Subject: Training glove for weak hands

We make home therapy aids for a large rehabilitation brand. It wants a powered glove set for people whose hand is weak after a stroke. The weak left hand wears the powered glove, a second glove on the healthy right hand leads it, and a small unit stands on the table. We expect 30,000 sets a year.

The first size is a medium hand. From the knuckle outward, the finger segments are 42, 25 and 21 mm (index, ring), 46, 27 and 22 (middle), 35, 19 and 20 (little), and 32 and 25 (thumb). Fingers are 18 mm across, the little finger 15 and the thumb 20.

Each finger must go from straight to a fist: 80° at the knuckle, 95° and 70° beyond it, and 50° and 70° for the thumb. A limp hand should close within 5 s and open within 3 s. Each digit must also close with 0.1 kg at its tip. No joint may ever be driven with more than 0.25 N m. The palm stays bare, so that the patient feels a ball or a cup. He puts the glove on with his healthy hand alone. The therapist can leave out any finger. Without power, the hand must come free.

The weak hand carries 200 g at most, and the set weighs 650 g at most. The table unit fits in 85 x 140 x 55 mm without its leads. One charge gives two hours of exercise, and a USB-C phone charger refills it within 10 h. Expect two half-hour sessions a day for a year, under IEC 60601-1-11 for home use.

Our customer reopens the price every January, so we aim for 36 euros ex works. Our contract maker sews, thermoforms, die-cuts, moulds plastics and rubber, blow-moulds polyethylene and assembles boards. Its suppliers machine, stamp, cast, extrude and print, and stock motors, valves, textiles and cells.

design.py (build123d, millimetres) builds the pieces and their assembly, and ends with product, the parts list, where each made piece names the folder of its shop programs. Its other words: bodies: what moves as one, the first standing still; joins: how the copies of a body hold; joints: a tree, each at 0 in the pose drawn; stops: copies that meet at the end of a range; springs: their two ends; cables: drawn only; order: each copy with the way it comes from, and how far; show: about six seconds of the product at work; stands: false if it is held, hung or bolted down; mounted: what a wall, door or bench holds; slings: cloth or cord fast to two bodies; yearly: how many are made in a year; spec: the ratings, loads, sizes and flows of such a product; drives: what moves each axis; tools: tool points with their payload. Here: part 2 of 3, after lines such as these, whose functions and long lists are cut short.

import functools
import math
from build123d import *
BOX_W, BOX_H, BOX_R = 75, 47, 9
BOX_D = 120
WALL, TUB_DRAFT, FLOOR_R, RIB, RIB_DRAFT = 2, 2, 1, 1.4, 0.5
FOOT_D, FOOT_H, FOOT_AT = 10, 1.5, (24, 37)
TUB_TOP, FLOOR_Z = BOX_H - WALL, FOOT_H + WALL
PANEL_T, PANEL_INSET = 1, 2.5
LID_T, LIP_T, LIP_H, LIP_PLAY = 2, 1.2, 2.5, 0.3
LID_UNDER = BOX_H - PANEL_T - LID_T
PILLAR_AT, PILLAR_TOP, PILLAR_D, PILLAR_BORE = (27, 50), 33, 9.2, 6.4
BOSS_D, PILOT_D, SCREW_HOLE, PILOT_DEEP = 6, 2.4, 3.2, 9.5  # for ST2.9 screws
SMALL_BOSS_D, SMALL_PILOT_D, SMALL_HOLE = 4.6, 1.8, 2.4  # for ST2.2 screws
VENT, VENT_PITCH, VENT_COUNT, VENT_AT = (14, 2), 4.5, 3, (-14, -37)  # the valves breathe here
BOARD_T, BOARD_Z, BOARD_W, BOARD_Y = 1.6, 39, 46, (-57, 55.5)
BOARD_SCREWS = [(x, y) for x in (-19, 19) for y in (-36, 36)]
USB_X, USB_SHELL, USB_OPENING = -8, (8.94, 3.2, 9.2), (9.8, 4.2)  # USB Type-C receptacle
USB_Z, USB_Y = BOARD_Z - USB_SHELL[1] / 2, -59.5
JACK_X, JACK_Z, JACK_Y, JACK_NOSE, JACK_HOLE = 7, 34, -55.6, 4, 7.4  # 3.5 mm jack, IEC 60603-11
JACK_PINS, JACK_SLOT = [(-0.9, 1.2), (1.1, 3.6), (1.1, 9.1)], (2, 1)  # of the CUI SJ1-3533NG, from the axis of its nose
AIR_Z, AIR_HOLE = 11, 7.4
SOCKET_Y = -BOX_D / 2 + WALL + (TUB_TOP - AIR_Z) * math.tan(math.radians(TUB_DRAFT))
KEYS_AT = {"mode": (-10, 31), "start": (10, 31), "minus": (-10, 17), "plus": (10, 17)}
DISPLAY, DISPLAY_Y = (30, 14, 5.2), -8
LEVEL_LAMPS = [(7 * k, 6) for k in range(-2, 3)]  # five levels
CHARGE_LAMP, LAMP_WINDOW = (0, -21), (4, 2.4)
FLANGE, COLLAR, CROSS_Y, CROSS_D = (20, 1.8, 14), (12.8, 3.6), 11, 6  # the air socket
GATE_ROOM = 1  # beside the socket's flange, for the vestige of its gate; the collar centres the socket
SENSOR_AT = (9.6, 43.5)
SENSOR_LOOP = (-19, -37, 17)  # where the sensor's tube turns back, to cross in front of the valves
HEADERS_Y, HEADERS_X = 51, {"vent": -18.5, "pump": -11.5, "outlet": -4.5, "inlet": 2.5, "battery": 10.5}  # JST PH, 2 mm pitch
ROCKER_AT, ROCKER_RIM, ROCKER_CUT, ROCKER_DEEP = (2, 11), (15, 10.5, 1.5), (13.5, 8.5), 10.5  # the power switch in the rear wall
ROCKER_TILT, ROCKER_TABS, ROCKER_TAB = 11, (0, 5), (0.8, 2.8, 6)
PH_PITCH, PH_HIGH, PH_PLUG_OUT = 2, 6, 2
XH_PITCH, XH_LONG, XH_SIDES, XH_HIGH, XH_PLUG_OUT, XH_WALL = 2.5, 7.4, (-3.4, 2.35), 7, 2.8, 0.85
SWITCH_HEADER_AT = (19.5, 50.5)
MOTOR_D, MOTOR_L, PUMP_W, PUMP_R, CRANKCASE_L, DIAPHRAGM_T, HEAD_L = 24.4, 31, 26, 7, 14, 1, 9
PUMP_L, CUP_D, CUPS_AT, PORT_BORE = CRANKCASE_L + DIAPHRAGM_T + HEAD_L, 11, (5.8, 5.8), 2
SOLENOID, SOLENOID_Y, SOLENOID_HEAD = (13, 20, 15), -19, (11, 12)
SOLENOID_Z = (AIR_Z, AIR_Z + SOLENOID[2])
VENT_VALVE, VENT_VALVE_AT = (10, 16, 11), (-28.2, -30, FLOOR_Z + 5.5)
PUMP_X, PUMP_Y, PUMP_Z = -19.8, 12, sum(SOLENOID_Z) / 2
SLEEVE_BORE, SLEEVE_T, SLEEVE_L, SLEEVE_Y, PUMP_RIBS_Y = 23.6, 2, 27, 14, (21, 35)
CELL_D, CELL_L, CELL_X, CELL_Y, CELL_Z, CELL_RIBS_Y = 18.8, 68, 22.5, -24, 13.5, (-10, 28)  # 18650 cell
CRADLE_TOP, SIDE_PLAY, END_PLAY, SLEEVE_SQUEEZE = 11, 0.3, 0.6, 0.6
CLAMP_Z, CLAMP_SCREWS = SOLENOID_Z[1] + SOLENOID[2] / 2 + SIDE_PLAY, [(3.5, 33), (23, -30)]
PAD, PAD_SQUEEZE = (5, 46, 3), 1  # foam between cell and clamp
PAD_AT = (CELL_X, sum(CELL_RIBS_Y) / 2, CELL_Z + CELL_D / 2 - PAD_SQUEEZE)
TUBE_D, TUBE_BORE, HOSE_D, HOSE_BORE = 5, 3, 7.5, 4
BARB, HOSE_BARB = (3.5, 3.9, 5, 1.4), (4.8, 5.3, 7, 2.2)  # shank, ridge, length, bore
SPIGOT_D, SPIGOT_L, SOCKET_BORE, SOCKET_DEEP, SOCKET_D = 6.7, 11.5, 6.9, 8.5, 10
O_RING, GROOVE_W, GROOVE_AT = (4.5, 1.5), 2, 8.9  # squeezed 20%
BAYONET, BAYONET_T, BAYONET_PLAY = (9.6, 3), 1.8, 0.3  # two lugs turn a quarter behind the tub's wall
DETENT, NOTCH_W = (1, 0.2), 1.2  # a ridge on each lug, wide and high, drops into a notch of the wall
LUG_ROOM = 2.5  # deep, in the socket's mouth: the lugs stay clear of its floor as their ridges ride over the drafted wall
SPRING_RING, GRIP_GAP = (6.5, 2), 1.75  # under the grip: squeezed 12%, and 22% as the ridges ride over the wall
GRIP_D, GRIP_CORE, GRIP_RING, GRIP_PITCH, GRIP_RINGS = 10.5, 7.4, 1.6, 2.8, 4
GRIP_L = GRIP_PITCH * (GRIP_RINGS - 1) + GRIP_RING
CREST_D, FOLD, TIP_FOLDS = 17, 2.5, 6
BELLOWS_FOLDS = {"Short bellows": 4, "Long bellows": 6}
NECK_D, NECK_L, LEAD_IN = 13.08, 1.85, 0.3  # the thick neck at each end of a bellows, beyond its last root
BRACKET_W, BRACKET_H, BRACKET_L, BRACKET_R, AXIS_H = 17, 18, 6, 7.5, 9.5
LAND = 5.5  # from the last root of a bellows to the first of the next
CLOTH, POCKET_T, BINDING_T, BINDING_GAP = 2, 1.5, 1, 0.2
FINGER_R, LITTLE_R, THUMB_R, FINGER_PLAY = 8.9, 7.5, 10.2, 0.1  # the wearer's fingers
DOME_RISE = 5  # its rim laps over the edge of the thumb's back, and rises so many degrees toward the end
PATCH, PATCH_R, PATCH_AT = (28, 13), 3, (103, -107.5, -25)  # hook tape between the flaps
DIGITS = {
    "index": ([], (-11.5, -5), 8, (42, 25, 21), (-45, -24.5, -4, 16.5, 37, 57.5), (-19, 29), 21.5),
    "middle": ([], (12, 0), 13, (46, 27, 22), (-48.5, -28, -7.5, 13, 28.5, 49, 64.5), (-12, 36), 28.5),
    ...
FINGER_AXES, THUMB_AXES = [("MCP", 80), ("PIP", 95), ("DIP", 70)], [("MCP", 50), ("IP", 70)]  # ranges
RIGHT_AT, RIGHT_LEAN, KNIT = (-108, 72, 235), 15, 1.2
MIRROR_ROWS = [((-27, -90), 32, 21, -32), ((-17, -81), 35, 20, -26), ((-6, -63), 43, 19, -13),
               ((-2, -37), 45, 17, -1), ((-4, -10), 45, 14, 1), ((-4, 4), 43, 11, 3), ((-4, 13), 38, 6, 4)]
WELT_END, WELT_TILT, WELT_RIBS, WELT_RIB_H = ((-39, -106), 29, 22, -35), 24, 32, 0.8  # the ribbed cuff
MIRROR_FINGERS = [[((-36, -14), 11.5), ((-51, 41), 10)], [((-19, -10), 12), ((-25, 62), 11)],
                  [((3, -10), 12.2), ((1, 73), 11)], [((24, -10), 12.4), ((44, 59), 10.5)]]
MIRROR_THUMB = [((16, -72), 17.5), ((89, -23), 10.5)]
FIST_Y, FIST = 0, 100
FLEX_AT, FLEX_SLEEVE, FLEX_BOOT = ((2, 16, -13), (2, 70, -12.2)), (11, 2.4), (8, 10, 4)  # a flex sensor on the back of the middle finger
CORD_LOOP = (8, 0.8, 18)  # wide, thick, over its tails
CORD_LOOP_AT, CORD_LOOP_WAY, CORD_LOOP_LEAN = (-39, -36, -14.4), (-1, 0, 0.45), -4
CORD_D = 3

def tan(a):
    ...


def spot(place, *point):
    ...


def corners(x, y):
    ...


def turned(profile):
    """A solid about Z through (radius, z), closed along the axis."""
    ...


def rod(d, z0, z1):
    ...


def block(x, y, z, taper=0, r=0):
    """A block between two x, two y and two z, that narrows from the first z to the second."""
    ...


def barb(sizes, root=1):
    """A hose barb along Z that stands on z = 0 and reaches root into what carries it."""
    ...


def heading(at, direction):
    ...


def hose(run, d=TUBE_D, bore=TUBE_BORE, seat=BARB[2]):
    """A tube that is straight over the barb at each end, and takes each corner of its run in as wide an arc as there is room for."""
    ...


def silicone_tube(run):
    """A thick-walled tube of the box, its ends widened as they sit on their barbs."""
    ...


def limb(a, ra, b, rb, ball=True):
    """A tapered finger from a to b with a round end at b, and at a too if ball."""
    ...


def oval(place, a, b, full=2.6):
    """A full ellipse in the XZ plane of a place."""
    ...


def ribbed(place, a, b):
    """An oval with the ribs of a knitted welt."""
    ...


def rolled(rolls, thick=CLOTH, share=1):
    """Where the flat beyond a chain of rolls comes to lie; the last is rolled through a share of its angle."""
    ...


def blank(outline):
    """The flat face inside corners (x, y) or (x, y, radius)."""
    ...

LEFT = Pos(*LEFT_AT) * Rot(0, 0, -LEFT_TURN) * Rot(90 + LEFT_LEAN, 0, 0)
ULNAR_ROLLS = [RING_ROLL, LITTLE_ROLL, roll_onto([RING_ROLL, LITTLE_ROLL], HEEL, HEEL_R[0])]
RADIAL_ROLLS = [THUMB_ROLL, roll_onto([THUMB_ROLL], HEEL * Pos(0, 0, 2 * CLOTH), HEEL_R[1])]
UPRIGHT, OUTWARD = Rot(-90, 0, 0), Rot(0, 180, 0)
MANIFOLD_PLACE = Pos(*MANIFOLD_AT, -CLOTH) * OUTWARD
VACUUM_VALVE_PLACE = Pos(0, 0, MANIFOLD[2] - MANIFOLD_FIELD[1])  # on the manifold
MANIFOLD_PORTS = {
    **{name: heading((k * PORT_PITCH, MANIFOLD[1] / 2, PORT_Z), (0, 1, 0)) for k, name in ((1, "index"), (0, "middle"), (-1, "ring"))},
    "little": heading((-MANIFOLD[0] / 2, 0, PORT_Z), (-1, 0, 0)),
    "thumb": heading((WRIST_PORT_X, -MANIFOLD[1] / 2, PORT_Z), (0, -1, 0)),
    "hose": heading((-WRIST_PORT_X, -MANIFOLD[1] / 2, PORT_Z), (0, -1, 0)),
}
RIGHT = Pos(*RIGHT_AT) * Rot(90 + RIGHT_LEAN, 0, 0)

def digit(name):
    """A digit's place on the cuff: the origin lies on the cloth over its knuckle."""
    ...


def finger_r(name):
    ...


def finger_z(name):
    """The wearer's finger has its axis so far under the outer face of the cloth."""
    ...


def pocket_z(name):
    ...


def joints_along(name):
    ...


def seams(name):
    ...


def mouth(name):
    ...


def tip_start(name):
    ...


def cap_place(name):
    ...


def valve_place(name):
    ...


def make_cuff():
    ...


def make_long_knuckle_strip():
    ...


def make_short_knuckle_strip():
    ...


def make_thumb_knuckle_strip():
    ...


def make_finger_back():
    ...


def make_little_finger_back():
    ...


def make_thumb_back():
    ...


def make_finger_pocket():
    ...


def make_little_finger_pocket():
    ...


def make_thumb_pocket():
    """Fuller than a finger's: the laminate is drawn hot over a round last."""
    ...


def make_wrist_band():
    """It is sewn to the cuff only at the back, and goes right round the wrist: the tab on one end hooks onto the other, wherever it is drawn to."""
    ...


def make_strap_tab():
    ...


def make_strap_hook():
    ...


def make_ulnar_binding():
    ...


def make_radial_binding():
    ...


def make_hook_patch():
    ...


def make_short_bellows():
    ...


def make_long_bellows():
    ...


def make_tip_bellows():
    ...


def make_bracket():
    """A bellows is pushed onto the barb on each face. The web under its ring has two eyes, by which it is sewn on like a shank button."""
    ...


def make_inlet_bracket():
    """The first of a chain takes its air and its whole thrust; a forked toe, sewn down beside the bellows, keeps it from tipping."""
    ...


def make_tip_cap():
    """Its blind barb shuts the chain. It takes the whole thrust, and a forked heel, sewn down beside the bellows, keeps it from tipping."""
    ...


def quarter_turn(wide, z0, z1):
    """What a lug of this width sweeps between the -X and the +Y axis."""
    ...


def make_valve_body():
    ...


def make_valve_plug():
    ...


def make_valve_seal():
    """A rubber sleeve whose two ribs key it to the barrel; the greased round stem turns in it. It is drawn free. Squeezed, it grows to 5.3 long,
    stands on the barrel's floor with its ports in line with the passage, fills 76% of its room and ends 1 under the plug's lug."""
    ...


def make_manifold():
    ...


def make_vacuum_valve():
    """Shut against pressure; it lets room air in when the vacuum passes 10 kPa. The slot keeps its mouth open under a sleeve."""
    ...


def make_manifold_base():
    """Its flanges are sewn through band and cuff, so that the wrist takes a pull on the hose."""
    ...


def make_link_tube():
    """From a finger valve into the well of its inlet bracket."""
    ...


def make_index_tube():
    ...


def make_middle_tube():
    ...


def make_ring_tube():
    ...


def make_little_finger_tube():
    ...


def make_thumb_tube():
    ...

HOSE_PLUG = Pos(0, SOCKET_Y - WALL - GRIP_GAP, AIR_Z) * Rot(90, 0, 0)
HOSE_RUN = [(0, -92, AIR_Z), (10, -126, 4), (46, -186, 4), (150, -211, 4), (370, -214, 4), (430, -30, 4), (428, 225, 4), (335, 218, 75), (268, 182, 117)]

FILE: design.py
def make_hose():
    port = LEFT * MANIFOLD_PLACE * MANIFOLD_PORTS["hose"]
    return hose([spot(HOSE_PLUG, 0, 0, GRIP_L), *HOSE_RUN, (232, 168, 118), spot(port, 0, 0, 18), port.position], HOSE_D, HOSE_BORE, HOSE_BARB[2])


def plug_bore(past=1):
    """Two tapered halves of the hose plug's bore, which meet under the grip."""
    r = HOSE_BARB[3] / 2
    return [turned([(r - 0.15, GRIP_L / 2), (r, end), (r, end + math.copysign(past, end))]) for end in (-SPIGOT_L, GRIP_L + HOSE_BARB[2])]


def make_hose_plug():
    r, root = SPIGOT_D / 2, O_RING[0] / 2
    groove = [(r, -GROOVE_AT - GROOVE_W / 2), (root, -GROOVE_AT - GROOVE_W / 2), (root, -GROOVE_AT + GROOVE_W / 2), (r, -GROOVE_AT + GROOVE_W / 2)]
    core = turned([(r - 0.4, -SPIGOT_L), (r, -SPIGOT_L + 0.6), *groove, (r, 0), (GRIP_CORE / 2, 0), (GRIP_CORE / 2, GRIP_L)])
    ring, nipple, bore, reach = rod(GRIP_D, 0, GRIP_RING), barb(HOSE_BARB), plug_bore(), rod(BAYONET[0] - 0.01, -SPIGOT_L, 0)
    face = -GRIP_GAP - WALL - BAYONET[1] / 2 * tan(TUB_DRAFT)
    half = [(0.15, face + DETENT[1]), (DETENT[0] / 2, face), (BAYONET[1] / 2 - 0.4, face), (BAYONET[1] / 2, face - 0.3), (BAYONET[1] / 2, face - BAYONET_T)]
    with BuildPart() as part:
        with BuildSketch(Plane.YZ.offset(-BAYONET[0] / 2)):
            Polygon(*half, *[(-y, z) for y, z in half[::-1]], align=None)
        extrude(amount=BAYONET[0])
        add(reach, mode=Mode.INTERSECT)
        add(core)
        with Locations(*[(0, 0, k * GRIP_PITCH) for k in range(GRIP_RINGS)]):
            add(ring)
        with Locations((0, 0, GRIP_L)):
            add(nipple)
        add(bore, mode=Mode.SUBTRACT)
    return part.part


def o_ring(bore, cord):
    with BuildPart() as part:
        Torus((bore + cord) / 2, cord / 2)
    return part.part


def make_o_ring():
    return o_ring(*O_RING)


def make_spring_ring():
    return o_ring(*SPRING_RING)


# ---------------------------------------------------------------- pump box
SOCKET_PORTS = {"outlet": heading((0, CROSS_Y + CROSS_D / 2, 0), (0, 1, 0)),
                "inlet": heading((SOCKET_D / 2, CROSS_Y, 0), (1, 0, 0)), "vent": heading((-SOCKET_D / 2, CROSS_Y, 0), (-1, 0, 0))}
SENSOR_PORT = Pos(0, CROSS_Y, SOCKET_D / 2 + 0.2)
ALONG_Y = Rot(-90, 0, 0)


def socket_bore(past=0):
    """The bore for the hose plug, with room at its mouth for the lugs to turn until they stop."""
    r, deep = SOCKET_BORE / 2, LUG_ROOM
    bore = turned([(r + 0.5, -1 - past), (r + 0.5, deep), (r, deep + 0.8), (r, SOCKET_DEEP)])
    room = rod(BAYONET[0] + 2 * BAYONET_PLAY, -1 - past, deep) & quarter_turn(BAYONET[1] + 2 * BAYONET_PLAY, -1 - past, deep)
    return ALONG_Y * (bore + room + Rot(0, 0, 180) * room)


def sensor_bore():
    return SENSOR_PORT * rod(BARB[3], -SENSOR_PORT.position.Z, BARB[2])


def make_air_socket():
    wide, thick, half = FLANGE[0] / 2, FLANGE[1], FLANGE[2] / 2
    body = ALONG_Y * turned([(COLLAR[0] / 2, 1), (COLLAR[0] / 2, COLLAR[1] - 0.3), (SOCKET_D / 2, COLLAR[1] + 0.3), (SOCKET_D / 2, SOCKET_DEEP),
                             (CROSS_D / 2, CROSS_Y - 0.5), (CROSS_D / 2, CROSS_Y + CROSS_D / 2)])
    barbs = [place * barb(BARB, 3) for place in SOCKET_PORTS.values()]
    barbs.append(SENSOR_PORT * turned([(BARB[0] / 2 + 0.09, -SENSOR_PORT.position.Z), (BARB[0] / 2, BARB[2] - 0.6), (BARB[0] / 2 - 0.3, BARB[2])]))  # a taper, in the line of the draw
    bores = [socket_bore(), sensor_bore(), *[place * rod(BARB[3], -7, 6) for place in SOCKET_PORTS.values()]]
    lean = half * tan(TUB_DRAFT)
    with BuildPart() as part:
        with BuildSketch(Plane.YZ):  # the flange lies on the tub's drafted wall, and clears the round at its foot
            Polygon((lean - FLOOR_R * tan(TUB_DRAFT), FLOOR_R - half), (lean + LEAD_IN, -half), (thick - 0.15, -half), (thick, 0), (thick - 0.15, half), (-lean, half), align=None)
        extrude(amount=wide, both=True)
        with BuildSketch(Plane.XZ):
            Polygon((-wide, 0), (0.15 - wide, -half), (wide - 0.15, -half), (wide, 0), (wide - 0.15, half), (0.15 - wide, half), align=None)
        extrude(amount=5, both=True, mode=Mode.INTERSECT)
        add([body, *barbs])
        add(bores, mode=Mode.SUBTRACT)
    return part.part


def box_plan(inset):
    return (-BOX_W / 2 + inset, BOX_W / 2 - inset), (-BOX_D / 2 + inset, BOX_D / 2 - inset)


def tub_ports(out=2):
    """The three openings of the port face."""
    with BuildPart() as part:
        with BuildSketch(Plane.XZ.offset(BOX_D / 2 + out)):
            with Locations((USB_X, USB_Z)):
                SlotOverall(*USB_OPENING)
            with Locations((JACK_X, JACK_Z)):
                Circle(JACK_HOLE / 2)
            with Locations((0, AIR_Z)):
                Circle(AIR_HOLE / 2)
                SlotOverall(*[size + 2 * BAYONET_PLAY for size in BAYONET], rotation=90)  # behind the plug's grip
                Rectangle(BAYONET[0] + 2 * BAYONET_PLAY, NOTCH_W)
        extrude(amount=-(out + BOX_D / 2 + SOCKET_Y + 0.3))
    return part.part


ROCKER = Pos(ROCKER_AT[0], BOX_D / 2 - (TUB_TOP - ROCKER_AT[1]) * tan(TUB_DRAFT), ROCKER_AT[1]) * Rot(-90 - TUB_DRAFT, 0, 180)


def rocker_opening(out=2):
    """The cut-out of a 15 x 10.5 rocker switch, 0.2 longer for a wall of 2."""
    x, z = (ROCKER_CUT[0] + 0.2) / 2, ROCKER_CUT[1] / 2
    return Pos(ROCKER.position) * block((-x, x), (-WALL - 0.5, out), (-z, z))


def rib(x, y, top, foot=FLOOR_Z):
    return block(x, y, (foot, top), RIB_DRAFT)


def post(d, z0, z1):
    return turned([(d / 2, z0), (d / 2 - abs(z1 - z0) * tan(0.6), z1)])


def seat(x, z, d):
    """The room of a round part that lies along Y."""
    return Pos(x, 0, z) * ALONG_Y * rod(d, -BOX_D / 2, BOX_D / 2)


def tub_ribs():
    """Cradles and end stops for pump, battery and valves, ties of the pillars, and the channel and ledge of the air socket."""
    across = lambda y: (y - RIB / 2, y + RIB / 2)
    ribs = [rib((-BOX_W / 2 + WALL + 0.5, PUMP_X + 14), across(y), CRADLE_TOP) - seat(PUMP_X, PUMP_Z, MOTOR_D + 2 * SLEEVE_T) for y in PUMP_RIBS_Y]
    ribs += [rib((CELL_X - 10.3, CELL_X + 10.3), across(y), CRADLE_TOP - 1) - seat(CELL_X, CELL_Z, CELL_D) for y in CELL_RIBS_Y]
    ribs += [rib((PUMP_X - 2.5, PUMP_X + 6), across(y), 8) for y in (PUMP_Y - PUMP_L - RIB / 2 - END_PLAY, PUMP_Y + MOTOR_L + RIB / 2 + END_PLAY)]
    ribs += [rib((CELL_X - 7, CELL_X - 1), across(y), 10) for y in (CELL_Y - RIB / 2 - END_PLAY, CELL_Y + CELL_L + RIB / 2 + END_PLAY)]
    ribs += [rib(tuple(sorted((x, math.copysign(BOX_W / 2 - WALL + 0.5, x)))), across(y), PILLAR_TOP - 2) for x, y in corners(*PILLAR_AT)]
    for side in (1, -1):
        span = lambda a, b: tuple(sorted((side * a, side * b)))
        ribs.append(rib(span(SOLENOID[0] / 2 + SIDE_PLAY, SOLENOID[0] / 2 + SIDE_PLAY + RIB), (SOLENOID_Y + 1, SOLENOID_Y + SOLENOID[1] - 1), 7))
        behind, outside = SOCKET_Y + FLANGE[1] + 0.2, FLANGE[0] / 2 + GATE_ROOM
        ribs.append(rib(span(COLLAR[0] / 2 + SIDE_PLAY, outside + RIB), (behind, behind + RIB), AIR_Z + 5))
        ribs.append(rib(span(outside, outside + RIB), (SOCKET_Y - 1, behind + RIB), AIR_Z + 5))
        ribs.append(rib(span(COLLAR[0] / 2 + SIDE_PLAY, outside + RIB / 2), (SOCKET_Y - 1, behind + RIB / 2), AIR_Z - FLANGE[2] / 2))
    beside = VENT_VALVE_AT[0] + VENT_VALVE[0] / 2 + SIDE_PLAY
    ribs.append(rib((beside, beside + RIB), (VENT_VALVE_AT[1] + 1, VENT_VALVE_AT[1] + VENT_VALVE[1] - 3), 7))
    return ribs


def tub_room():
    room = block(*box_plan(WALL), (TUB_TOP, FLOOR_Z), TUB_DRAFT, BOX_R - WALL)
    with BuildPart() as part:
        add(room)
        fillet(part.edges().group_by(Axis.Z)[0], FLOOR_R)
    return part.part


def tub_wells():
    """The hollows that open downward: wells of the case screws, and the feet of the clamp's bosses."""
    well, foot = post(PILLAR_BORE + 0.6, FOOT_H, PILLAR_TOP - WALL), post(BOSS_D - 2.2, FOOT_H, CLAMP_Z - PILOT_DEEP - 1.5)
    return [Pos(*at) * well for at in corners(*PILLAR_AT)] + [Pos(*at) * foot for at in CLAMP_SCREWS]


def make_tub():
    outside = block(*box_plan(0), (TUB_TOP, FOOT_H), TUB_DRAFT, BOX_R)
    room, ports, opening, ribs, wells = tub_room(), tub_ports(), rocker_opening(), tub_ribs(), tub_wells()
    pillar, boss = post(PILLAR_D + 0.6, FLOOR_Z, PILLAR_TOP), post(BOSS_D + 0.6, FLOOR_Z, CLAMP_Z)
    pilot = post(PILOT_D, CLAMP_Z, CLAMP_Z - PILOT_DEEP)
    with BuildPart() as part:
        add(outside)
        fillet(part.edges().group_by(Axis.Z)[0], FLOOR_R + WALL)
        add([room, ports, opening], mode=Mode.SUBTRACT)
        add(ribs)
        with Locations(*corners(*PILLAR_AT)):
            add(pillar)
            Hole(SCREW_HOLE / 2)
        with Locations(*CLAMP_SCREWS):
            add(boss)
            add(pilot, mode=Mode.SUBTRACT)
        add(wells, mode=Mode.SUBTRACT)
        with BuildSketch():
            with Locations(VENT_AT):
                with GridLocations(1, VENT_PITCH, 1, VENT_COUNT):
                    SlotOverall(*VENT)
        extrude(amount=FLOOR_Z, mode=Mode.SUBTRACT)
    return part.part


def make_lid():
    rim, recess = block(*box_plan(0), (TUB_TOP, BOX_H), 0, BOX_R), block(*box_plan(PANEL_INSET), (BOX_H - PANEL_T, BOX_H), 0, BOX_R - PANEL_INSET)
    inset = WALL + LIP_PLAY
    lip = block(*box_plan(inset), (TUB_TOP, TUB_TOP - LIP_H), 5, BOX_R - inset)
    inside = block(*box_plan(inset + LIP_T + 0.2), (TUB_TOP - LIP_H, LID_UNDER), 0, BOX_R - inset - LIP_T)
    boss, pilot = post(BOSS_D + 0.2, LID_UNDER, PILLAR_TOP), post(PILOT_D, PILLAR_TOP, PILLAR_TOP + PILOT_DEEP)
    stand = post(SMALL_BOSS_D, LID_UNDER, BOARD_Z + BOARD_T)
    with BuildPart() as part:
        add(rim)
        fillet(part.edges().group_by(Axis.Z)[-1], 1.7)
        add(lip)
        add([recess, inside], mode=Mode.SUBTRACT)
        with Locations(*corners(*PILLAR_AT)):
            add(boss)
            add(pilot, mode=Mode.SUBTRACT)
        with Locations(*BOARD_SCREWS):
            add(stand)
        with BuildSketch(Plane.XY.offset(BOX_H)):  # pilot holes, and the lid masks display and lamps
            with Locations(*BOARD_SCREWS):
                Circle(SMALL_PILOT_D / 2)
            with Locations((0, DISPLAY_Y)):
                RectangleRounded(DISPLAY[0] + 1.2, DISPLAY[1] + 1.2, 0.6)
            with Locations(*LEVEL_LAMPS, CHARGE_LAMP):
                SlotOverall(*LAMP_WINDOW)
        extrude(amount=BOARD_Z - BOX_H, mode=Mode.SUBTRACT)
    return part.part


def panel_pattern():
    (x0, x1), (y0, y1) = box_plan(PANEL_INSET + 0.2)
    return [(x, y, BOX_R - PANEL_INSET - 0.2) for x, y in ((x0, y0), (x1, y0), (x1, y1), (x0, y1))], PANEL_T


def make_panel():
    face = blank(panel_pattern()[0])
    with BuildPart() as part:
        extrude(face, amount=PANEL_T)
    return part.part


def make_clamp():
    """Presses the sleeved pump and, by a foam pad, the battery into their cradles, and keeps the valves in theirs."""
    plate = blank([(-30, 18, 3), (-6, 18, 3), (-6, -17, 3), (17, -17, 3), (17, -35, 3), (29, -35, 3), (29, 38, 3), (-30, 38, 3)])
    across, on_pad = lambda y: (y - RIB / 2, y + RIB / 2), PAD_AT[2] + PAD[2]
    on_pump, ends = seat(PUMP_X, PUMP_Z - SLEEVE_SQUEEZE, MOTOR_D + 2 * SLEEVE_T), (CELL_X, CLAMP_SCREWS[0][0] - BOSS_D)  # the saddles run on as ribs
    saddles = [rib((PUMP_X - 10, end), across(y), CLAMP_Z - 6, CLAMP_Z) - on_pump for y, end in zip(PUMP_RIBS_Y, ends)]
    saddles += [rib((CELL_X - PAD[0] / 2, CELL_X + 6), across(y), on_pad, CLAMP_Z) for y in CELL_RIBS_Y]
    saddles.append(rib(across(CELL_X), (PAD_AT[1] - PAD[1] / 2, PAD_AT[1] + PAD[1] / 2), on_pad, CLAMP_Z))
    with BuildPart() as part:
        extrude(Pos(0, 0, CLAMP_Z) * plate, amount=WALL)
        add(saddles)
        with Locations(*[(x, y, CLAMP_Z + WALL) for x, y in CLAMP_SCREWS]):
            Hole(SCREW_HOLE / 2)
    return part.part


def make_cell_pad():
    with BuildPart() as part:
        with BuildSketch():
            RectangleRounded(*PAD[:2], 1)
        extrude(amount=PAD[2])
    return part.part


def make_pump_sleeve():
    with BuildPart() as part:
        with BuildSketch():
            Circle(MOTOR_D / 2 + SLEEVE_T)
            Circle(SLEEVE_BORE / 2, mode=Mode.SUBTRACT)
        extrude(amount=SLEEVE_L)
    return part.part


# The pump lies along Z, its head toward +Z, with the motor's face on z = 0.
PUMP = Pos(PUMP_X, PUMP_Y, PUMP_Z) * Rot(90, 0, 0)
PUMP_TAGS = [(0, side * 8, -MOTOR_L - 1.2) for side in (1, -1)]


def make_pump_motor():
    can, room, shaft = rod(MOTOR_D, -MOTOR_L, 0), turned([(11.2, -28), (11.2, -25), (8.6, -25), (8.6, -5), (11.2, -5), (11.2, -2)]), rod(2.05, -30, 0)
    with BuildPart() as part:
        add(can)
        add([room, shaft], mode=Mode.SUBTRACT)
        with Locations(*PUMP_TAGS):
            Box(2, 0.5, 2.4)
    return part.part


def make_pump_rotor():
    armature = turned([(1, -29.9), (1, -27.5), (3, -27.5), (3, -24), (8.2, -23), (8.2, -6), (1, -4), (1, 1), (4, 1), (4, 4)])
    with BuildPart() as part:
        add(armature)
        with Locations((2, 0, 5.5)):  # eccentric pin
            Cylinder(0.75, 3)
    return part.part


def pump_layer(z0, z1, inset=0):
    half = PUMP_W / 2 - inset
    return block((-half, half), (-half, half), (z0, z1), 0, PUMP_R - inset)


def make_pump_crankcase():
    case, room, eye = pump_layer(0, CRANKCASE_L), pump_layer(0.8, CRANKCASE_L - 2, 1.6), rod(6, 0, 0.8)
    with BuildPart() as part:
        add(case)
        add([room, eye], mode=Mode.SUBTRACT)
        with Locations(*[(*at, CRANKCASE_L) for at in corners(*CUPS_AT)]):
            Hole(CUP_D / 2, 2)
    return part.part


def make_pump_diaphragm():
    """Four rubber cups on the rocker that the eccentric works; each delivers 0.21 ml a turn, which makes 5 l/min at 6000 rpm."""
    top = CRANKCASE_L + DIAPHRAGM_T + 0.2  # squeezed under the head
    sheet, rocker = pump_layer(CRANKCASE_L, top), pump_layer(7.1, 8.3, 5)
    cup, hollow = turned([(1.5, 8.3), (1.5, 9.3), (CUP_D / 2 - 0.1, 11), (CUP_D / 2 - 0.1, top)]), turned([(1, 10.3), (CUP_D / 2 - 0.8, 11.6), (CUP_D / 2 - 0.8, top)])
    with BuildPart() as part:
        add([sheet, rocker])
        with Locations(*corners(*CUPS_AT)):
            add(cup)
            add(hollow, mode=Mode.SUBTRACT)
    return part.part


def make_pump_head():
    head, nipple, bore = pump_layer(PUMP_L - HEAD_L, PUMP_L), barb(BARB), rod(PORT_BORE, -5, BARB[2])
    with BuildPart() as part:
        add(head)
        chamfer(part.edges().group_by(Axis.Z)[-1], 0.8)
        with Locations(*[(0, z - PUMP_Z, PUMP_L) for z in SOLENOID_Z]):
            add(nipple)
            add(bore, mode=Mode.SUBTRACT)
    return part.part


# A solenoid valve lies along Y. Its side port is common; the rear port is open at rest, the front port when it is energised.
# Both energised, the pump draws room air and fills the glove; both at rest, it empties the glove.
SOLENOID_PORTS = {"front": heading((0, -SOLENOID_HEAD[1], 0), (0, -1, 0)), "rear": heading((0, SOLENOID[1], 0), (0, 1, 0)),
                  "side": heading((-SOLENOID_HEAD[0] / 2, -SOLENOID_HEAD[1] / 2, 0), (-1, 0, 0))}


def solenoid(size, head, ports):
    w, length, h = size
    frame, window = block((-w / 2, w / 2), (0, length), (-h / 2, h / 2)), block((-w, w), (1.2, length - 1.2), (1.2 - h / 2, h / 2 - 1.2))
    coil, head = ALONG_Y * rod(w - 1, 1, length - 1), ALONG_Y * rod(head[0], -head[1], 0.5)
    barbs, bores = [p * barb(BARB) for p in ports], [p * rod(PORT_BORE, -2, BARB[2]) for p in ports]
    with BuildPart() as part:
        add(frame)
        add(window, mode=Mode.SUBTRACT)
        add([coil, head, *barbs])
        add(bores, mode=Mode.SUBTRACT)
    return part.part


def make_solenoid_valve():
    return solenoid(SOLENOID, SOLENOID_HEAD, SOLENOID_PORTS.values())


def make_vent_valve():
    """Shut only while it is energised: without power it opens the glove to the room, against pressure and vacuum alike."""
    return solenoid(VENT_VALVE, (6, 0.5), [heading((0, -0.5, 0), (0, -1, 0))])


def make_power_switch():
    (length, wide, rim), (cut_l, cut_w) = ROCKER_RIM, ROCKER_CUT
    face, body = block((-length / 2, length / 2), (-wide / 2, wide / 2), (0, rim), 0, 1), block((0.15 - cut_l / 2, cut_l / 2 - 0.15), (0.15 - cut_w / 2, cut_w / 2 - 0.15), (0, -ROCKER_DEEP))
    well = block((1.15 - cut_l / 2, cut_l / 2 - 1.15), (0.85 - cut_w / 2, cut_w / 2 - 0.85), (-4, rim))
    with BuildPart() as part:
        add([face, body])
        chamfer(part.faces().sort_by(Axis.Z)[-1].edges(), 0.5)
        with BuildSketch(Plane.XZ):  # wedges that snap behind the wall
            Polygon((cut_l / 2 - 0.2, -0.8), (cut_l / 2 + 0.55, -WALL - 0.4), (cut_l / 2 - 0.2, -7), align=None)
            mirror(about=Plane.YZ)
        extrude(amount=1.9, both=True)
        add(well, mode=Mode.SUBTRACT)
        with Locations((0, 0, rim / 2)):
            Cylinder(0.65, cut_w - 0.8, rotation=(90, 0, 0), mode=Mode.SUBTRACT)
        with Locations(*[(x, 0, -ROCKER_DEEP) for x in ROCKER_TABS]):
            Box(*ROCKER_TAB, align=(Align.CENTER, Align.CENTER, Align.MAX))
    return part.part


def make_power_rocker():
    r, top = ROCKER_CUT[0] / 2 - 1.3, ROCKER_RIM[2] / 2 + 0.3
    with BuildPart() as part:
        with BuildSketch(Plane.XZ):
            Circle(r)
            Polygon((0, top), (-r, top + r * tan(ROCKER_TILT)), (-r, -2), (r, -2), (r, top + r * tan(ROCKER_TILT)), align=None, mode=Mode.INTERSECT)
        extrude(amount=ROCKER_CUT[1] / 2 - 1, both=True)
        Cylinder(0.6, ROCKER_CUT[1] - 0.9, rotation=(90, 0, 0))
    return part.part


def make_battery():
    with BuildPart() as part:
        Cylinder(CELL_D / 2, CELL_L, align=(Align.CENTER, Align.CENTER, Align.MIN))
        fillet(part.edges().filter_by(GeomType.CIRCLE), 1)
    return part.part


def solenoid_port(k, name):
    return Pos(0, SOLENOID_Y, SOLENOID_Z[k]) * SOLENOID_PORTS[name]


def socket_port(name):
    return Pos(0, SOCKET_Y, AIR_Z) * SOCKET_PORTS[name]


def make_pump_tube():
    end = solenoid_port(0, "side").position
    return silicone_tube([(PUMP_X, PUMP_Y - PUMP_L, end.Z), (PUMP_X, end.Y, end.Z), end])


def make_pressure_tube():
    return silicone_tube([solenoid_port(0, "front").position, socket_port("outlet").position])


def make_suction_tube():
    a, b, lane = solenoid_port(1, "rear").position, socket_port("inlet").position, 17
    return silicone_tube([a, (0, a.Y + 13, a.Z), (lane, a.Y + 13, a.Z), (lane, b.Y, a.Z), (lane, b.Y, b.Z), b])


def make_vent_tube():
    a, end = socket_port("vent").position, Vector(VENT_VALVE_AT) - (0, 0.5, 0)
    return silicone_tube([a, (a.X - 10, a.Y, a.Z), end - (0, 9.5, 0), end])


def make_sensor_tube():
    """It loops away from the jack, too wide to kink, and runs back beside the valves; its dip lets the lid stand open on the tub's rear rim."""
    a, (lane, back), (high, level, low) = spot(Pos(0, SOCKET_Y, AIR_Z) * SENSOR_PORT, 0, 0, 0), SENSOR_AT, (33, 20.3, 6.5)
    side, *across = SENSOR_LOOP
    loop = [(0, a.Y, high), (side, a.Y, high), (side, *across), (lane, *across)]
    return silicone_tube([a, *loop, (lane, 15, level), (lane, 27, low), (lane, back, low), (lane, back, BOARD_Z - 4)])


def make_main_board():
    with BuildPart() as part:
        with BuildSketch():
            with Locations((0, sum(BOARD_Y) / 2)):
                RectangleRounded(BOARD_W, BOARD_Y[1] - BOARD_Y[0], 2)
            with Locations(*BOARD_SCREWS):
                Circle(SMALL_HOLE / 2, mode=Mode.SUBTRACT)
            with Locations(*[(JACK_X + x, JACK_Y + y) for x, y in JACK_PINS]):
                SlotOverall(*JACK_SLOT, mode=Mode.SUBTRACT)
        extrude(amount=BOARD_T)
    return part.part


def make_usb_socket():
    with BuildPart() as part:
        with BuildSketch(Plane.XZ):
            SlotOverall(*USB_SHELL[:2])
        extrude(amount=-USB_SHELL[2])
        with BuildSketch(Plane.XZ):
            SlotOverall(8.34, 2.56)
            Rectangle(6.69, 0.7, mode=Mode.SUBTRACT)
        extrude(amount=-6.2, mode=Mode.SUBTRACT)
    return part.part


def make_jack_socket():
    body, nose, bore = block((-4.9, 3.3), (0, 14), (-4, BOARD_Z - JACK_Z)), ALONG_Y * rod(6, -JACK_NOSE, 0), ALONG_Y * rod(3.5, -JACK_NOSE, 14.5 - JACK_NOSE)
    with BuildPart() as part:
        add([body, nose])
        add(bore, mode=Mode.SUBTRACT)
    return part.part


JACK_PLUG, JACK_GRIP_L, JACK_TAIL, JACK_DROP = Pos(JACK_X, JACK_Y - JACK_NOSE - 0.2, JACK_Z) * Rot(0, 15, 0), 11, 11, 3.4


def make_jack_plug():
    pin = ALONG_Y * turned([(3, -1), (3, 0), (1.75, 0), (1.75, 10), (1.25, 10.6), (1.6, 12.5), (0.8, 14)])
    grip = limb((0, 0, 0), 4.6, (0, -JACK_GRIP_L, 0), 3.2, ball=False)
    tail = limb((-JACK_TAIL, -JACK_GRIP_L, -JACK_DROP), 1.8, (0, -JACK_GRIP_L, -JACK_DROP), 2.3, ball=False)
    with BuildPart() as part:
        add([pin, grip, tail])
    return part.part


def make_pressure_sensor():
    body, nozzle, bore = block((-3.5, 3.5), (-3.5, 3.5), (-4, 0)), rod(3.2, -9, -4), rod(1, -9, -4)
    with BuildPart() as part:
        add([body, nozzle])
        add(bore, mode=Mode.SUBTRACT)
    return part.part


def make_display():
    with BuildPart() as part:
        Box(*DISPLAY, align=(Align.CENTER, Align.CENTER, Align.MIN))
    return part.part


def make_touch_spring():
    with BuildPart() as part:
        with BuildSketch():
            Circle(4)
            Circle(3.6, mode=Mode.SUBTRACT)
        extrude(amount=LID_UNDER - BOARD_Z - BOARD_T)
    return part.part


def ph_plug(poles, grip=0.04):
    half = PH_PITCH * (poles - 1) / 2 + 1.4 + grip / 2
    body, key = block((-half, half), (-1.6, 1.6), (-PH_HIGH - PH_PLUG_OUT, -1.5)), block((-0.8, 0.8), (1.6, 2.25), (-PH_HIGH, -2.5))
    with BuildPart() as part:
        add([body, key])
    return part.part


def ph_header(poles):
    half = PH_PITCH * (poles - 1) / 2 + 1.95
    body, plug = block((-half, half), (-2.25, 2.25), (-PH_HIGH, 0)), ph_plug(poles, 0)
    with BuildPart() as part:
        add(body)
        add(plug, mode=Mode.SUBTRACT)
    return part.part


def make_header():
    return ph_header(2)


def make_lead_plug():
    return ph_plug(2)


def make_battery_header():
    return ph_header(3)


def make_battery_plug():
    return ph_plug(3)


def xh_plug(grip):
    half, (back, front) = XH_LONG / 2 - XH_WALL + grip / 2, XH_SIDES
    body = block((back + XH_WALL, front - XH_WALL), (-half, half), (-XH_HIGH - XH_PLUG_OUT, -2.3))
    key = block((front - XH_WALL, front), (-0.4, 0.4), (-XH_HIGH, -3.3))
    with BuildPart() as part:
        add(body)
        with Locations(*[(0, side * XH_PITCH / 2) for side in (1, -1)]):
            add(key)
    return part.part


def make_switch_header():
    body, plug = block(XH_SIDES, (-XH_LONG / 2, XH_LONG / 2), (-XH_HIGH, 0)), xh_plug(0)
    with BuildPart() as part:
        add(body)
        add(plug, mode=Mode.SUBTRACT)
    return part.part


def make_switch_plug():
    return xh_plug(0.04)


def tapping_screw(d, length, head, high):
    body = turned([(0.1 * d, -length), (d / 2, 0.8 * d - length), (d / 2, 0), (head / 2, 0), (head / 2, 0.55 * high), (0.33 * head, high)])
    with BuildPart() as part:
        add(body)
        with BuildSketch(Plane.XY.offset(high)):
            Rectangle(0.5 * head, 0.12 * head)
            Rectangle(0.12 * head, 0.5 * head)
        extrude(amount=-0.55 * high, mode=Mode.SUBTRACT)
    return part.part


def make_case_screw():
    return tapping_screw(2.9, 9.5, 5.5, 2.4)


def make_board_screw():
    return tapping_screw(2.2, 6.5, 4.2, 1.8)


def make_foot():
    return turned([(0.42 * FOOT_D, -FOOT_H), (FOOT_D / 2, 0)])


# ---------------------------------------------------------------- mirror glove
def mirror_row(row, inset, tilt=0):
    at, a, b, slant = row
    return Pos(*at) * Rot(0, 0, slant) * Rot(tilt, 0, 0), a - inset, b - inset


def mirror_palm(inset, past=0):
    rows = [mirror_row(row, inset) for row in MIRROR_ROWS]
    rows[0], rows[-1] = (rows[0][0] * Pos(0, -past), *rows[0][1:]), (rows[-1][0] * Pos(0, -inset), *rows[-1][1:])
    return Solid.make_loft([oval(*row) for row in rows])


def welt(section, inset):
    return Solid.make_loft([section(*mirror_row(WELT_END, inset, WELT_TILT)), section(*mirror_row(MIRROR_ROWS[0], inset))])


def mirror_digit(digit_rows, inset):
    (a, ra), (b, rb) = digit_rows
    return limb((*a, 0), ra - inset, (*b, 0), rb - inset)


def make_mirror_glove():
    outside, inside = ([mirror_palm(inset, inset), *[mirror_digit(d, inset) for d in (*MIRROR_FINGERS, MIRROR_THUMB)]] for inset in (0, KNIT))
    cuff = welt(ribbed, 0) - welt(oval, KNIT - 0.2)
    with BuildPart() as part:
        add(outside)
        add(inside, mode=Mode.SUBTRACT)
        add(cuff)
    return part.part


FLEX_PLACE = Plane(origin=FLEX_AT[0], x_dir=(1, 0, 0), z_dir=Vector(FLEX_AT[1]) - Vector(FLEX_AT[0])).location


def make_flex_sensor():
    """A resistive strip across the finger's middle joint, which slides in a knit sleeve as it bends; the sleeve is sewn to the glove by its edges."""
    wide, length, thick = FLEX_BOOT
    with BuildPart() as part:
        with BuildSketch():
            SlotOverall(*FLEX_SLEEVE)
        extrude(amount=math.dist(*FLEX_AT))
        with BuildSketch():  # the boot seals its two leads to the cord
            with Locations((0, (thick - FLEX_SLEEVE[1]) / 2)):
                RectangleRounded(wide, thick, 1.5)
        extrude(amount=-length)
    return part.part


CORD_PLACE = Plane(origin=CORD_LOOP_AT, x_dir=(0, 1, 0), z_dir=CORD_LOOP_WAY).location * Rot(0, 0, CORD_LOOP_LEAN)


def make_cord_loop():
    """Tape that is stitched tight round the cord, and takes its pull; its two tails are sewn to the glove."""
    wide, thick, tails = CORD_LOOP
    with BuildPart() as part:
        with BuildSketch():
            Circle(CORD_D / 2 + thick)
            with Locations((0, -(CORD_D + thick) / 2 - 0.05)):
                Rectangle(tails, thick)
            Circle(CORD_D / 2, mode=Mode.SUBTRACT)
        extrude(amount=wide / 2, both=True)
    return part.part

# ---------------------------------------------------------------- the wearer's hands, whose joints are the pivots
PALM_ROWS = {
    -128: [(0, 5), (12, 3), (26, 4), (36, 11), (39, 22), (32, 29.5), (17, 30), (2, 29), (-7, 22), (-7, 12)],
    -116: [(-5, 5), (8, 3.5), (24, 4.5), (35, 13), (39, 25), (31, 31.5), (14, 31.5), (-4, 31), (-14, 24), (-13, 13)],
    -102: [(-12, 5), (6, 3.5), (28, 5), (38, 14.5), (44, 27), (35, 33.5), (14, 33.5), (-8, 33), (-20, 26), (-20, 14)],
    -85: [(-19, 5), (4, 3.5), (32, 5.5), (42, 15.5), (49, 29), (39, 35.5), (13, 35.5), (-14, 35), (-28, 28), (-27, 14.5)],
    -60: [(-28, 5.5), (0, 3.5), (35, 6), (48, 17), (54, 32), (44, 39), (14, 37), (-18, 37), (-35, 30), (-35, 15.5)],
    -42: [(-22, 5), (4, 3.5), (37, 6), (50, 16), (56, 31), (45, 39), (18, 32), (-8, 32), (-24, 28), (-28, 14)],
    -24: [(-18, 5), (6, 3.5), (37, 5.5), (46, 12), (50, 22), (41, 31), (20, 28), (-2, 25), (-17, 22), (-22, 13)],
    -8: [(-15, 5), (6, 3.5), (33, 5.5), (42, 9), (45, 15), (39, 22), (20, 23), (0, 21), (-14, 19.5), (-19, 12)],
    0: [(-9, 8), (6, 7), (26, 8), (33, 10.5), (35, 14), (31, 17.5), (19, 18), (2, 17), (-8, 15.5), (-12, 11.5)],
}
LEFT_ELBOW, RIGHT_ELBOW, FOREARM_R = (272, 165, -25), (-250, 200, -25), 33


def forearm(place, wrist, towards, elbow):
    """From a wrist to the table."""
    start, end = wrist.center(CenterOf.BOUNDING_BOX), spot(place.inverse(), *elbow)
    middle, down = (start + end) / 2 + Vector(towards) * 4, (end - start).normalized()
    across = lambda at: Plane(origin=at, x_dir=Vector(1, 0, 0) - down * down.X, z_dir=down).location * Rot(-90, 0, 0)
    arm = Solid.make_loft([oval(across(start - down * 6), 19, 15, 2.2), oval(across(start + down * 25), 25, 20, 2.2),
                           oval(across(middle), FOREARM_R - 3, FOREARM_R - 7, 2), oval(across(end), FOREARM_R + 3, FOREARM_R, 2)])
    return split(arm, Plane(place.inverse()), Keep.TOP, mode=Mode.PRIVATE)


def phalanx_r(name, k):
    return finger_r(name) - (0, 0.6, 1.9, 3.4)[k]


@functools.cache
def left_palm():
    rows = [Wire([Edge.make_spline([(x, y, z) for x, z in row], periodic=True, parameters=range(len(row) + 1))]) for y, row in PALM_ROWS.items()]
    thenar = limb((-14, -62, 21), 15, spot(digit("thumb"), 0, 0, finger_z("thumb")), THUMB_R)
    bones = [limb(spot(digit(name), 0, -30, finger_z(name) + 2), finger_r(name) - 1, spot(digit(name), 0, 0, finger_z(name)), finger_r(name)) for name in list(DIGITS)[:4]]
    with BuildPart() as part:
        add([Solid.make_loft(rows), thenar, *bones])
    return part.part, rows[0]


def make_left_hand():
    palm, wrist = left_palm()
    arm = forearm(LEFT, wrist, (0, -1, 0), LEFT_ELBOW)
    with BuildPart() as part:
        add([palm, arm])
    return part.part


def phalanx(name, k):
    lengths, start, z, r = DIGITS[name][3], joints_along(name)[k], finger_z(name), phalanx_r(name, k)
    last = k == len(lengths) - 1
    end = (0, tip_start(name) + (14 if name == "thumb" else 16), z + (1.5 if name == "thumb" else 3)) if last else (0, start + lengths[k], z)
    bone = limb((0, start + (0.5 if last else 2.5), z), r, end, phalanx_r(name, 3 if last else k + 1), ball=False)
    before = digit(name).inverse() * left_palm()[0] if k == 0 else limb((0, start - 5, z), r + 0.1, (0, start, z), r + 0.05)
    with BuildPart() as part:
        add(bone)
        add(before, mode=Mode.SUBTRACT)
    return part.solids().sort_by(SortBy.VOLUME)[-1]


def make_right_hand():
    wrist, arm = welt(oval, KNIT + 0.6), forearm(RIGHT, oval(*mirror_row(WELT_END, 0)), (-1, -1, 0), RIGHT_ELBOW)
    palm, thumb = mirror_palm(KNIT + 0.4), mirror_digit(MIRROR_THUMB, KNIT + 0.4)
    top = block((-70, 70), (FIST_Y - 8, 40), (-30, 30))
    with BuildPart() as part:
        add(palm)
        add(top, mode=Mode.SUBTRACT)
        add([thumb, wrist, arm])
    return part.part


def make_right_fingers():
    bar = limb((-36, FIST_Y, 0), 7.9, (26, FIST_Y, 0), 7.9)
    fingers = [limb((*(Vector(a) * 0.8 + Vector(b) * 0.2),), 6, (*b, 0), 6) for (a, _), (b, _) in MIRROR_FINGERS]
    with BuildPart() as part:
        add([bar, *fingers])
    return part.part


# ---------------------------------------------------------------- the chains of the five digits
def link(name, along):
    """The body that carries what lies so far along a digit."""
    k = sum(along > s for s in joints_along(name))
    return f"{name} {k}" if k else "table"


BRACKETS = [(name, s) for name, d in DIGITS.items() for s in d[4][1:]]
# each kind of bellows, with the brackets from which its copies start
BELLOWS = {kind: [(name, a) for name, d in DIGITS.items() for a, b in zip(d[4], d[4][1:]) if b - a == LAND + count * FOLD] for kind, count in BELLOWS_FOLDS.items()}
BELLOWS["Tip bellows"] = [(name, d[4][-1]) for name, d in DIGITS.items()]


def on_digit(name, along, deep=0):
    return LEFT * digit(name) * Pos(0, along, deep)


def bellows_place(name, bracket_at):
    return on_digit(name, bracket_at + LAND / 2, -AXIS_H) * UPRIGHT


def pocket_place(name):
    return on_digit(name, mouth(name), pocket_z(name)) * OUTWARD


ULNAR = LEFT * rolled(ULNAR_ROLLS)


if __name__ == "__main__":
    bracket, inlet_bracket, cap, link_tube = make_bracket(), make_inlet_bracket(), make_tip_cap(), make_link_tube()
    short, long_, tip = make_short_bellows(), make_long_bellows(), make_tip_bellows()
    long_strip, back, pocket = make_long_knuckle_strip(), make_finger_back(), make_finger_pocket()
    valve_body, valve_plug, valve_seal = make_valve_body(), make_valve_plug(), make_valve_seal()
    solenoid_valve, pump_tube, spring, header, lead_plug = make_solenoid_valve(), make_pump_tube(), make_touch_spring(), make_header(), make_lead_plug()
    case_screw, board_screw, foot = make_case_screw(), make_board_screw(), make_foot()
    headers = [Pos(x, HEADERS_Y, BOARD_Z) for x in HEADERS_X.values()]
    assembly = Compound(children=[
        make_tub(),  # Tub-1
        make_lid(),  # Lid-1
        Pos(0, 0, BOX_H - PANEL_T) * make_panel(),  # Panel-1
        make_clamp(),  # Clamp-1
        Pos(*PAD_AT) * make_cell_pad(),  # Cell pad-1
        Pos(0, SOCKET_Y, AIR_Z) * make_air_socket(),  # Air socket-1
        PUMP * make_pump_motor(),  # Pump motor-1
        PUMP * make_pump_rotor(),  # Pump rotor-1
        PUMP * make_pump_crankcase(),  # Pump crankcase-1
        PUMP * make_pump_diaphragm(),  # Pump diaphragm-1
        PUMP * make_pump_head(),  # Pump head-1
        Pos(PUMP_X, SLEEVE_Y, PUMP_Z) * ALONG_Y * make_pump_sleeve(),  # Pump sleeve-1
        *[Pos(0, SOLENOID_Y, z) * solenoid_valve for z in SOLENOID_Z],  # Solenoid valve
        Pos(*VENT_VALVE_AT) * make_vent_valve(),  # Vent valve-1
        ROCKER * make_power_switch(),  # Power switch-1
        ROCKER * Pos(0, 0, ROCKER_RIM[2] / 2) * Rot(0, ROCKER_TILT, 0) * make_power_rocker(),  # Power rocker-1
        Pos(CELL_X, CELL_Y, CELL_Z) * ALONG_Y * make_battery(),  # Battery-1
        *[Pos(0, 0, z - SOLENOID_Z[0]) * pump_tube for z in SOLENOID_Z],  # Pump tube
        make_pressure_tube(),  # Pressure tube-1
        make_suction_tube(),  # Suction tube-1
        make_vent_tube(),  # Vent tube-1
        make_sensor_tube(),  # Sensor tube-1
        Pos(0, 0, BOARD_Z) * make_main_board(),  # Main board-1
        Pos(USB_X, USB_Y, USB_Z) * make_usb_socket(),  # USB socket-1
        Pos(JACK_X, JACK_Y, JACK_Z) * make_jack_socket(),  # Jack socket-1
        Pos(*SENSOR_AT, BOARD_Z) * make_pressure_sensor(),  # Pressure sensor-1
        Pos(0, DISPLAY_Y, BOARD_Z + BOARD_T) * make_display(),  # Display-1
        *[Pos(*at, BOARD_Z + BOARD_T) * spring for at in KEYS_AT.values()],  # Touch spring
        *[place * header for place in headers[:-1]],  # Header
        *[place * lead_plug for place in headers[:-1]],  # Lead plug
        headers[-1] * make_battery_header(),  # Battery header-1
        headers[-1] * make_battery_plug(),  # Battery plug-1
        Pos(*SWITCH_HEADER_AT, BOARD_Z) * make_switch_header(),  # Switch header-1
        Pos(*SWITCH_HEADER_AT, BOARD_Z) * make_switch_plug(),  # Switch plug-1
        *[Pos(*at, PILLAR_TOP - WALL) * OUTWARD * case_screw for at in corners(*PILLAR_AT)],  # Case screw
        *[Pos(*at, CLAMP_Z + WALL) * case_screw for at in CLAMP_SCREWS],  # Clamp screw
        *[Pos(*at, BOARD_Z) * OUTWARD * board_screw for at in BOARD_SCREWS],  # Board screw
        *[Pos(*at, FOOT_H) * foot for at in corners(*FOOT_AT)],  # Foot
        HOSE_PLUG * make_hose_plug(),  # Hose plug-1
        HOSE_PLUG * Pos(0, 0, -GROOVE_AT) * make_o_ring(),  # O-ring-1
        HOSE_PLUG * Pos(0, 0, -GRIP_GAP / 2) * make_spring_ring(),  # Spring ring-1
        make_hose(),  # Hose-1
        JACK_PLUG * make_jack_plug(),  # Jack plug-1
        LEFT * make_cuff(),  # Cuff-1
        LEFT * Pos(0, 0, -CLOTH) * make_wrist_band(),  # Wrist band-1
        ULNAR * Pos(0, 0, -CLOTH) * make_strap_tab(),  # Strap tab-1
        ULNAR * make_strap_hook(),  # Strap hook-1
        ULNAR * Pos(*PATCH_AT[:2], CLOTH) * Rot(0, 0, PATCH_AT[2]) * make_hook_patch(),  # Hook patch-1
        LEFT * rolled(ULNAR_ROLLS[:-1]) * Pos(0, 0, -BINDING_T) * make_ulnar_binding(),  # Ulnar binding-1
        LEFT * rolled(RADIAL_ROLLS[:-1]) * Pos(0, 0, -BINDING_T) * make_radial_binding(),  # Radial binding-1
        *[on_digit(name, seams(name)[0]) * long_strip for name in ("index", "middle", "ring")],  # Long knuckle strip
        on_digit("little", seams("little")[0]) * make_short_knuckle_strip(),  # Short knuckle strip-1
        on_digit("thumb", seams("thumb")[0]) * make_thumb_knuckle_strip(),  # Thumb knuckle strip-1
        *[on_digit(name, seams(name)[1]) * back for name in ("index", "middle", "ring")],  # Finger back
        on_digit("little", seams("little")[1]) * make_little_finger_back(),  # Little finger back-1
        on_digit("thumb", seams("thumb")[1]) * make_thumb_back(),  # Thumb back-1
        *[pocket_place(name) * pocket for name in ("index", "middle", "ring")],  # Finger pocket
        pocket_place("little") * make_little_finger_pocket(),  # Little finger pocket-1
        on_digit("thumb", mouth("thumb")) * Rot(DOME_RISE, 0, 0) * make_thumb_pocket(),  # Thumb pocket-1
        *[on_digit(name, d[4][0]) * UPRIGHT * inlet_bracket for name, d in DIGITS.items()],  # Inlet bracket
        *[on_digit(name, d[4][0]) * UPRIGHT * Pos(0, AXIS_H) * link_tube for name, d in DIGITS.items()],  # Link tube
        *[on_digit(name, s) * UPRIGHT * bracket for name, s in BRACKETS],  # Bracket
        *[bellows_place(*at) * short for at in BELLOWS["Short bellows"]],  # Short bellows
        *[bellows_place(*at) * long_ for at in BELLOWS["Long bellows"]],  # Long bellows
        *[bellows_place(*at) * tip for at in BELLOWS["Tip bellows"]],  # Tip bellows
        *[LEFT * cap_place(name) * cap for name in DIGITS],  # Tip cap
        *[LEFT * valve_place(name) * valve_body for name in DIGITS],  # Valve body
        *[LEFT * valve_place(name) * valve_plug for name in DIGITS],  # Valve plug
        *[LEFT * valve_place(name) * valve_seal for name in DIGITS],  # Valve seal
        LEFT * MANIFOLD_PLACE * make_manifold(),  # Manifold-1
        LEFT * MANIFOLD_PLACE * make_manifold_base(),  # Manifold base-1
        LEFT * MANIFOLD_PLACE * VACUUM_VALVE_PLACE * make_vacuum_valve(),  # Vacuum valve-1
        LEFT * make_index_tube(),  # Index tube-1
        LEFT * make_middle_tube(),  # Middle tube-1
        LEFT * make_ring_tube(),  # Ring tube-1
        LEFT * make_little_finger_tube(),  # Little tube-1
        LEFT * make_thumb_tube(),  # Thumb tube-1
        RIGHT * make_mirror_glove(),  # Mirror glove-1
        RIGHT * FLEX_PLACE * make_flex_sensor(),  # Flex sensor-1
        RIGHT * CORD_PLACE * make_cord_loop(),  # Cord loop-1
        LEFT * make_left_hand(),  # Left hand-1
        on_digit("index", 0) * phalanx("index", 0),  # Index phalanx 1-1
        on_digit("index", 0) * phalanx("index", 1),  # Index phalanx 2-1
        on_digit("index", 0) * phalanx("index", 2),  # Index phalanx 3-1
        on_digit("middle", 0) * phalanx("middle", 0),  # Middle phalanx 1-1
        on_digit("middle", 0) * phalanx("middle", 1),  # Middle phalanx 2-1
        on_digit("middle", 0) * phalanx("middle", 2),  # Middle phalanx 3-1
        on_digit("ring", 0) * phalanx("ring", 0),  # Ring phalanx 1-1
        on_digit("ring", 0) * phalanx("ring", 1),  # Ring phalanx 2-1
        on_digit("ring", 0) * phalanx("ring", 2),  # Ring phalanx 3-1
        on_digit("little", 0) * phalanx("little", 0),  # Little phalanx 1-1
        on_digit("little", 0) * phalanx("little", 1),  # Little phalanx 2-1
        on_digit("little", 0) * phalanx("little", 2),  # Little phalanx 3-1
        on_digit("thumb", 0) * phalanx("thumb", 0),  # Thumb phalanx 1-1
        on_digit("thumb", 0) * phalanx("thumb", 1),  # Thumb phalanx 2-1
        RIGHT * make_right_hand(),  # Right hand-1
        RIGHT * make_right_fingers(),  # Right fingers-1
    ])

# ---------------------------------------------------------------- the product
ORANGE, CLOTH_ORANGE, THREAD_ORANGE, CLOTH_BLACK, SKIN_TONE = "#ee861c plastic", "#ea8c26 fabric", "#d9731a fabric", "black fabric", "#cf9f88 plastic"
ROCKER_UNIT = "snap-in rocker switch KCD11, on-off, 3 A"
# A fist takes the air system from 84 to 162 ml. A limp hand needs 80 kPa for it, which is 210 ml of free air and 4.2 s, and opening takes 2 s while the vacuum valve stays shut.
# One that resists with 0.05 N m a joint needs about 105 kPa and more than 7 s.
PUMP_UNIT = "four-chamber diaphragm air pump with 370 motor, 3.7 V 4.8 W, 5 l/min, -55 to +120 kPa"
FINGERS = list(DIGITS)
AXES = {name: THUMB_AXES if name == "thumb" else FINGER_AXES for name in DIGITS}
STRIPS = dict(zip(DIGITS, ["Long knuckle strip-1", "Long knuckle strip-2", "Long knuckle strip-3", "Short knuckle strip-1", "Thumb knuckle strip-1"]))
BACKS = dict(zip(DIGITS, ["Finger back-1", "Finger back-2", "Finger back-3", "Little finger back-1", "Thumb back-1"]))
POCKETS = dict(zip(DIGITS, ["Finger pocket-1", "Finger pocket-2", "Finger pocket-3", "Little finger pocket-1", "Thumb pocket-1"]))
PHALANGES = {(name, k): f"{name.title()} phalanx {k + 1}" for name in DIGITS for k in range(len(AXES[name]))}
PUMP_PARTS = ["Pump motor-1", "Pump rotor-1", "Pump crankcase-1", "Pump diaphragm-1", "Pump head-1"]


def made(folder, material, finish, **more):
    return {"folder": folder, "material": material, "finish": finish, **more}


def bought(name, material, finish, grams=None, **more):
    return {"bought": name, "material": material, "finish": finish, **({"grams": grams} if grams else {}), **more}


def wearer(side):
    return {"bought": f"the wearer's {side} hand", "prop": True, "finish": SKIN_TONE}


def copies(piece, count):
    return [f"{piece}-{k + 1}" for k in range(count)]


def own(piece, name):
    return f"{piece}-{FINGERS.index(name) + 1}"


def bellows_after(name, along):
    return next(f"{kind}-{starts.index((name, along)) + 1}" for kind, starts in BELLOWS.items() if (name, along) in starts)


def axis_name(name, k):
    return f"{name} {AXES[name][k][0]}"


def xyz(vector):
    return [round(v, 3) for v in vector]


def put(what, direction, travel=40):
    return {"put": [what] if isinstance(what, str) else what, "from": xyz(direction), "travel": travel}


def thread(*what):
    # Soft tubes are bent by hand and pushed home
    return {"put": list(what), "in_place": "threaded"}


bodies = {"table": ["Tub-1"], "pump rotor": ["Pump rotor-1"], "rocker": ["Power rocker-1"], "right fingers": ["Right fingers-1", "Flex sensor-1"]}
joints, drives, slings, springs, joins, stops, tools, flows, panels, tacking, closing, fitting = ([] for _ in range(12))
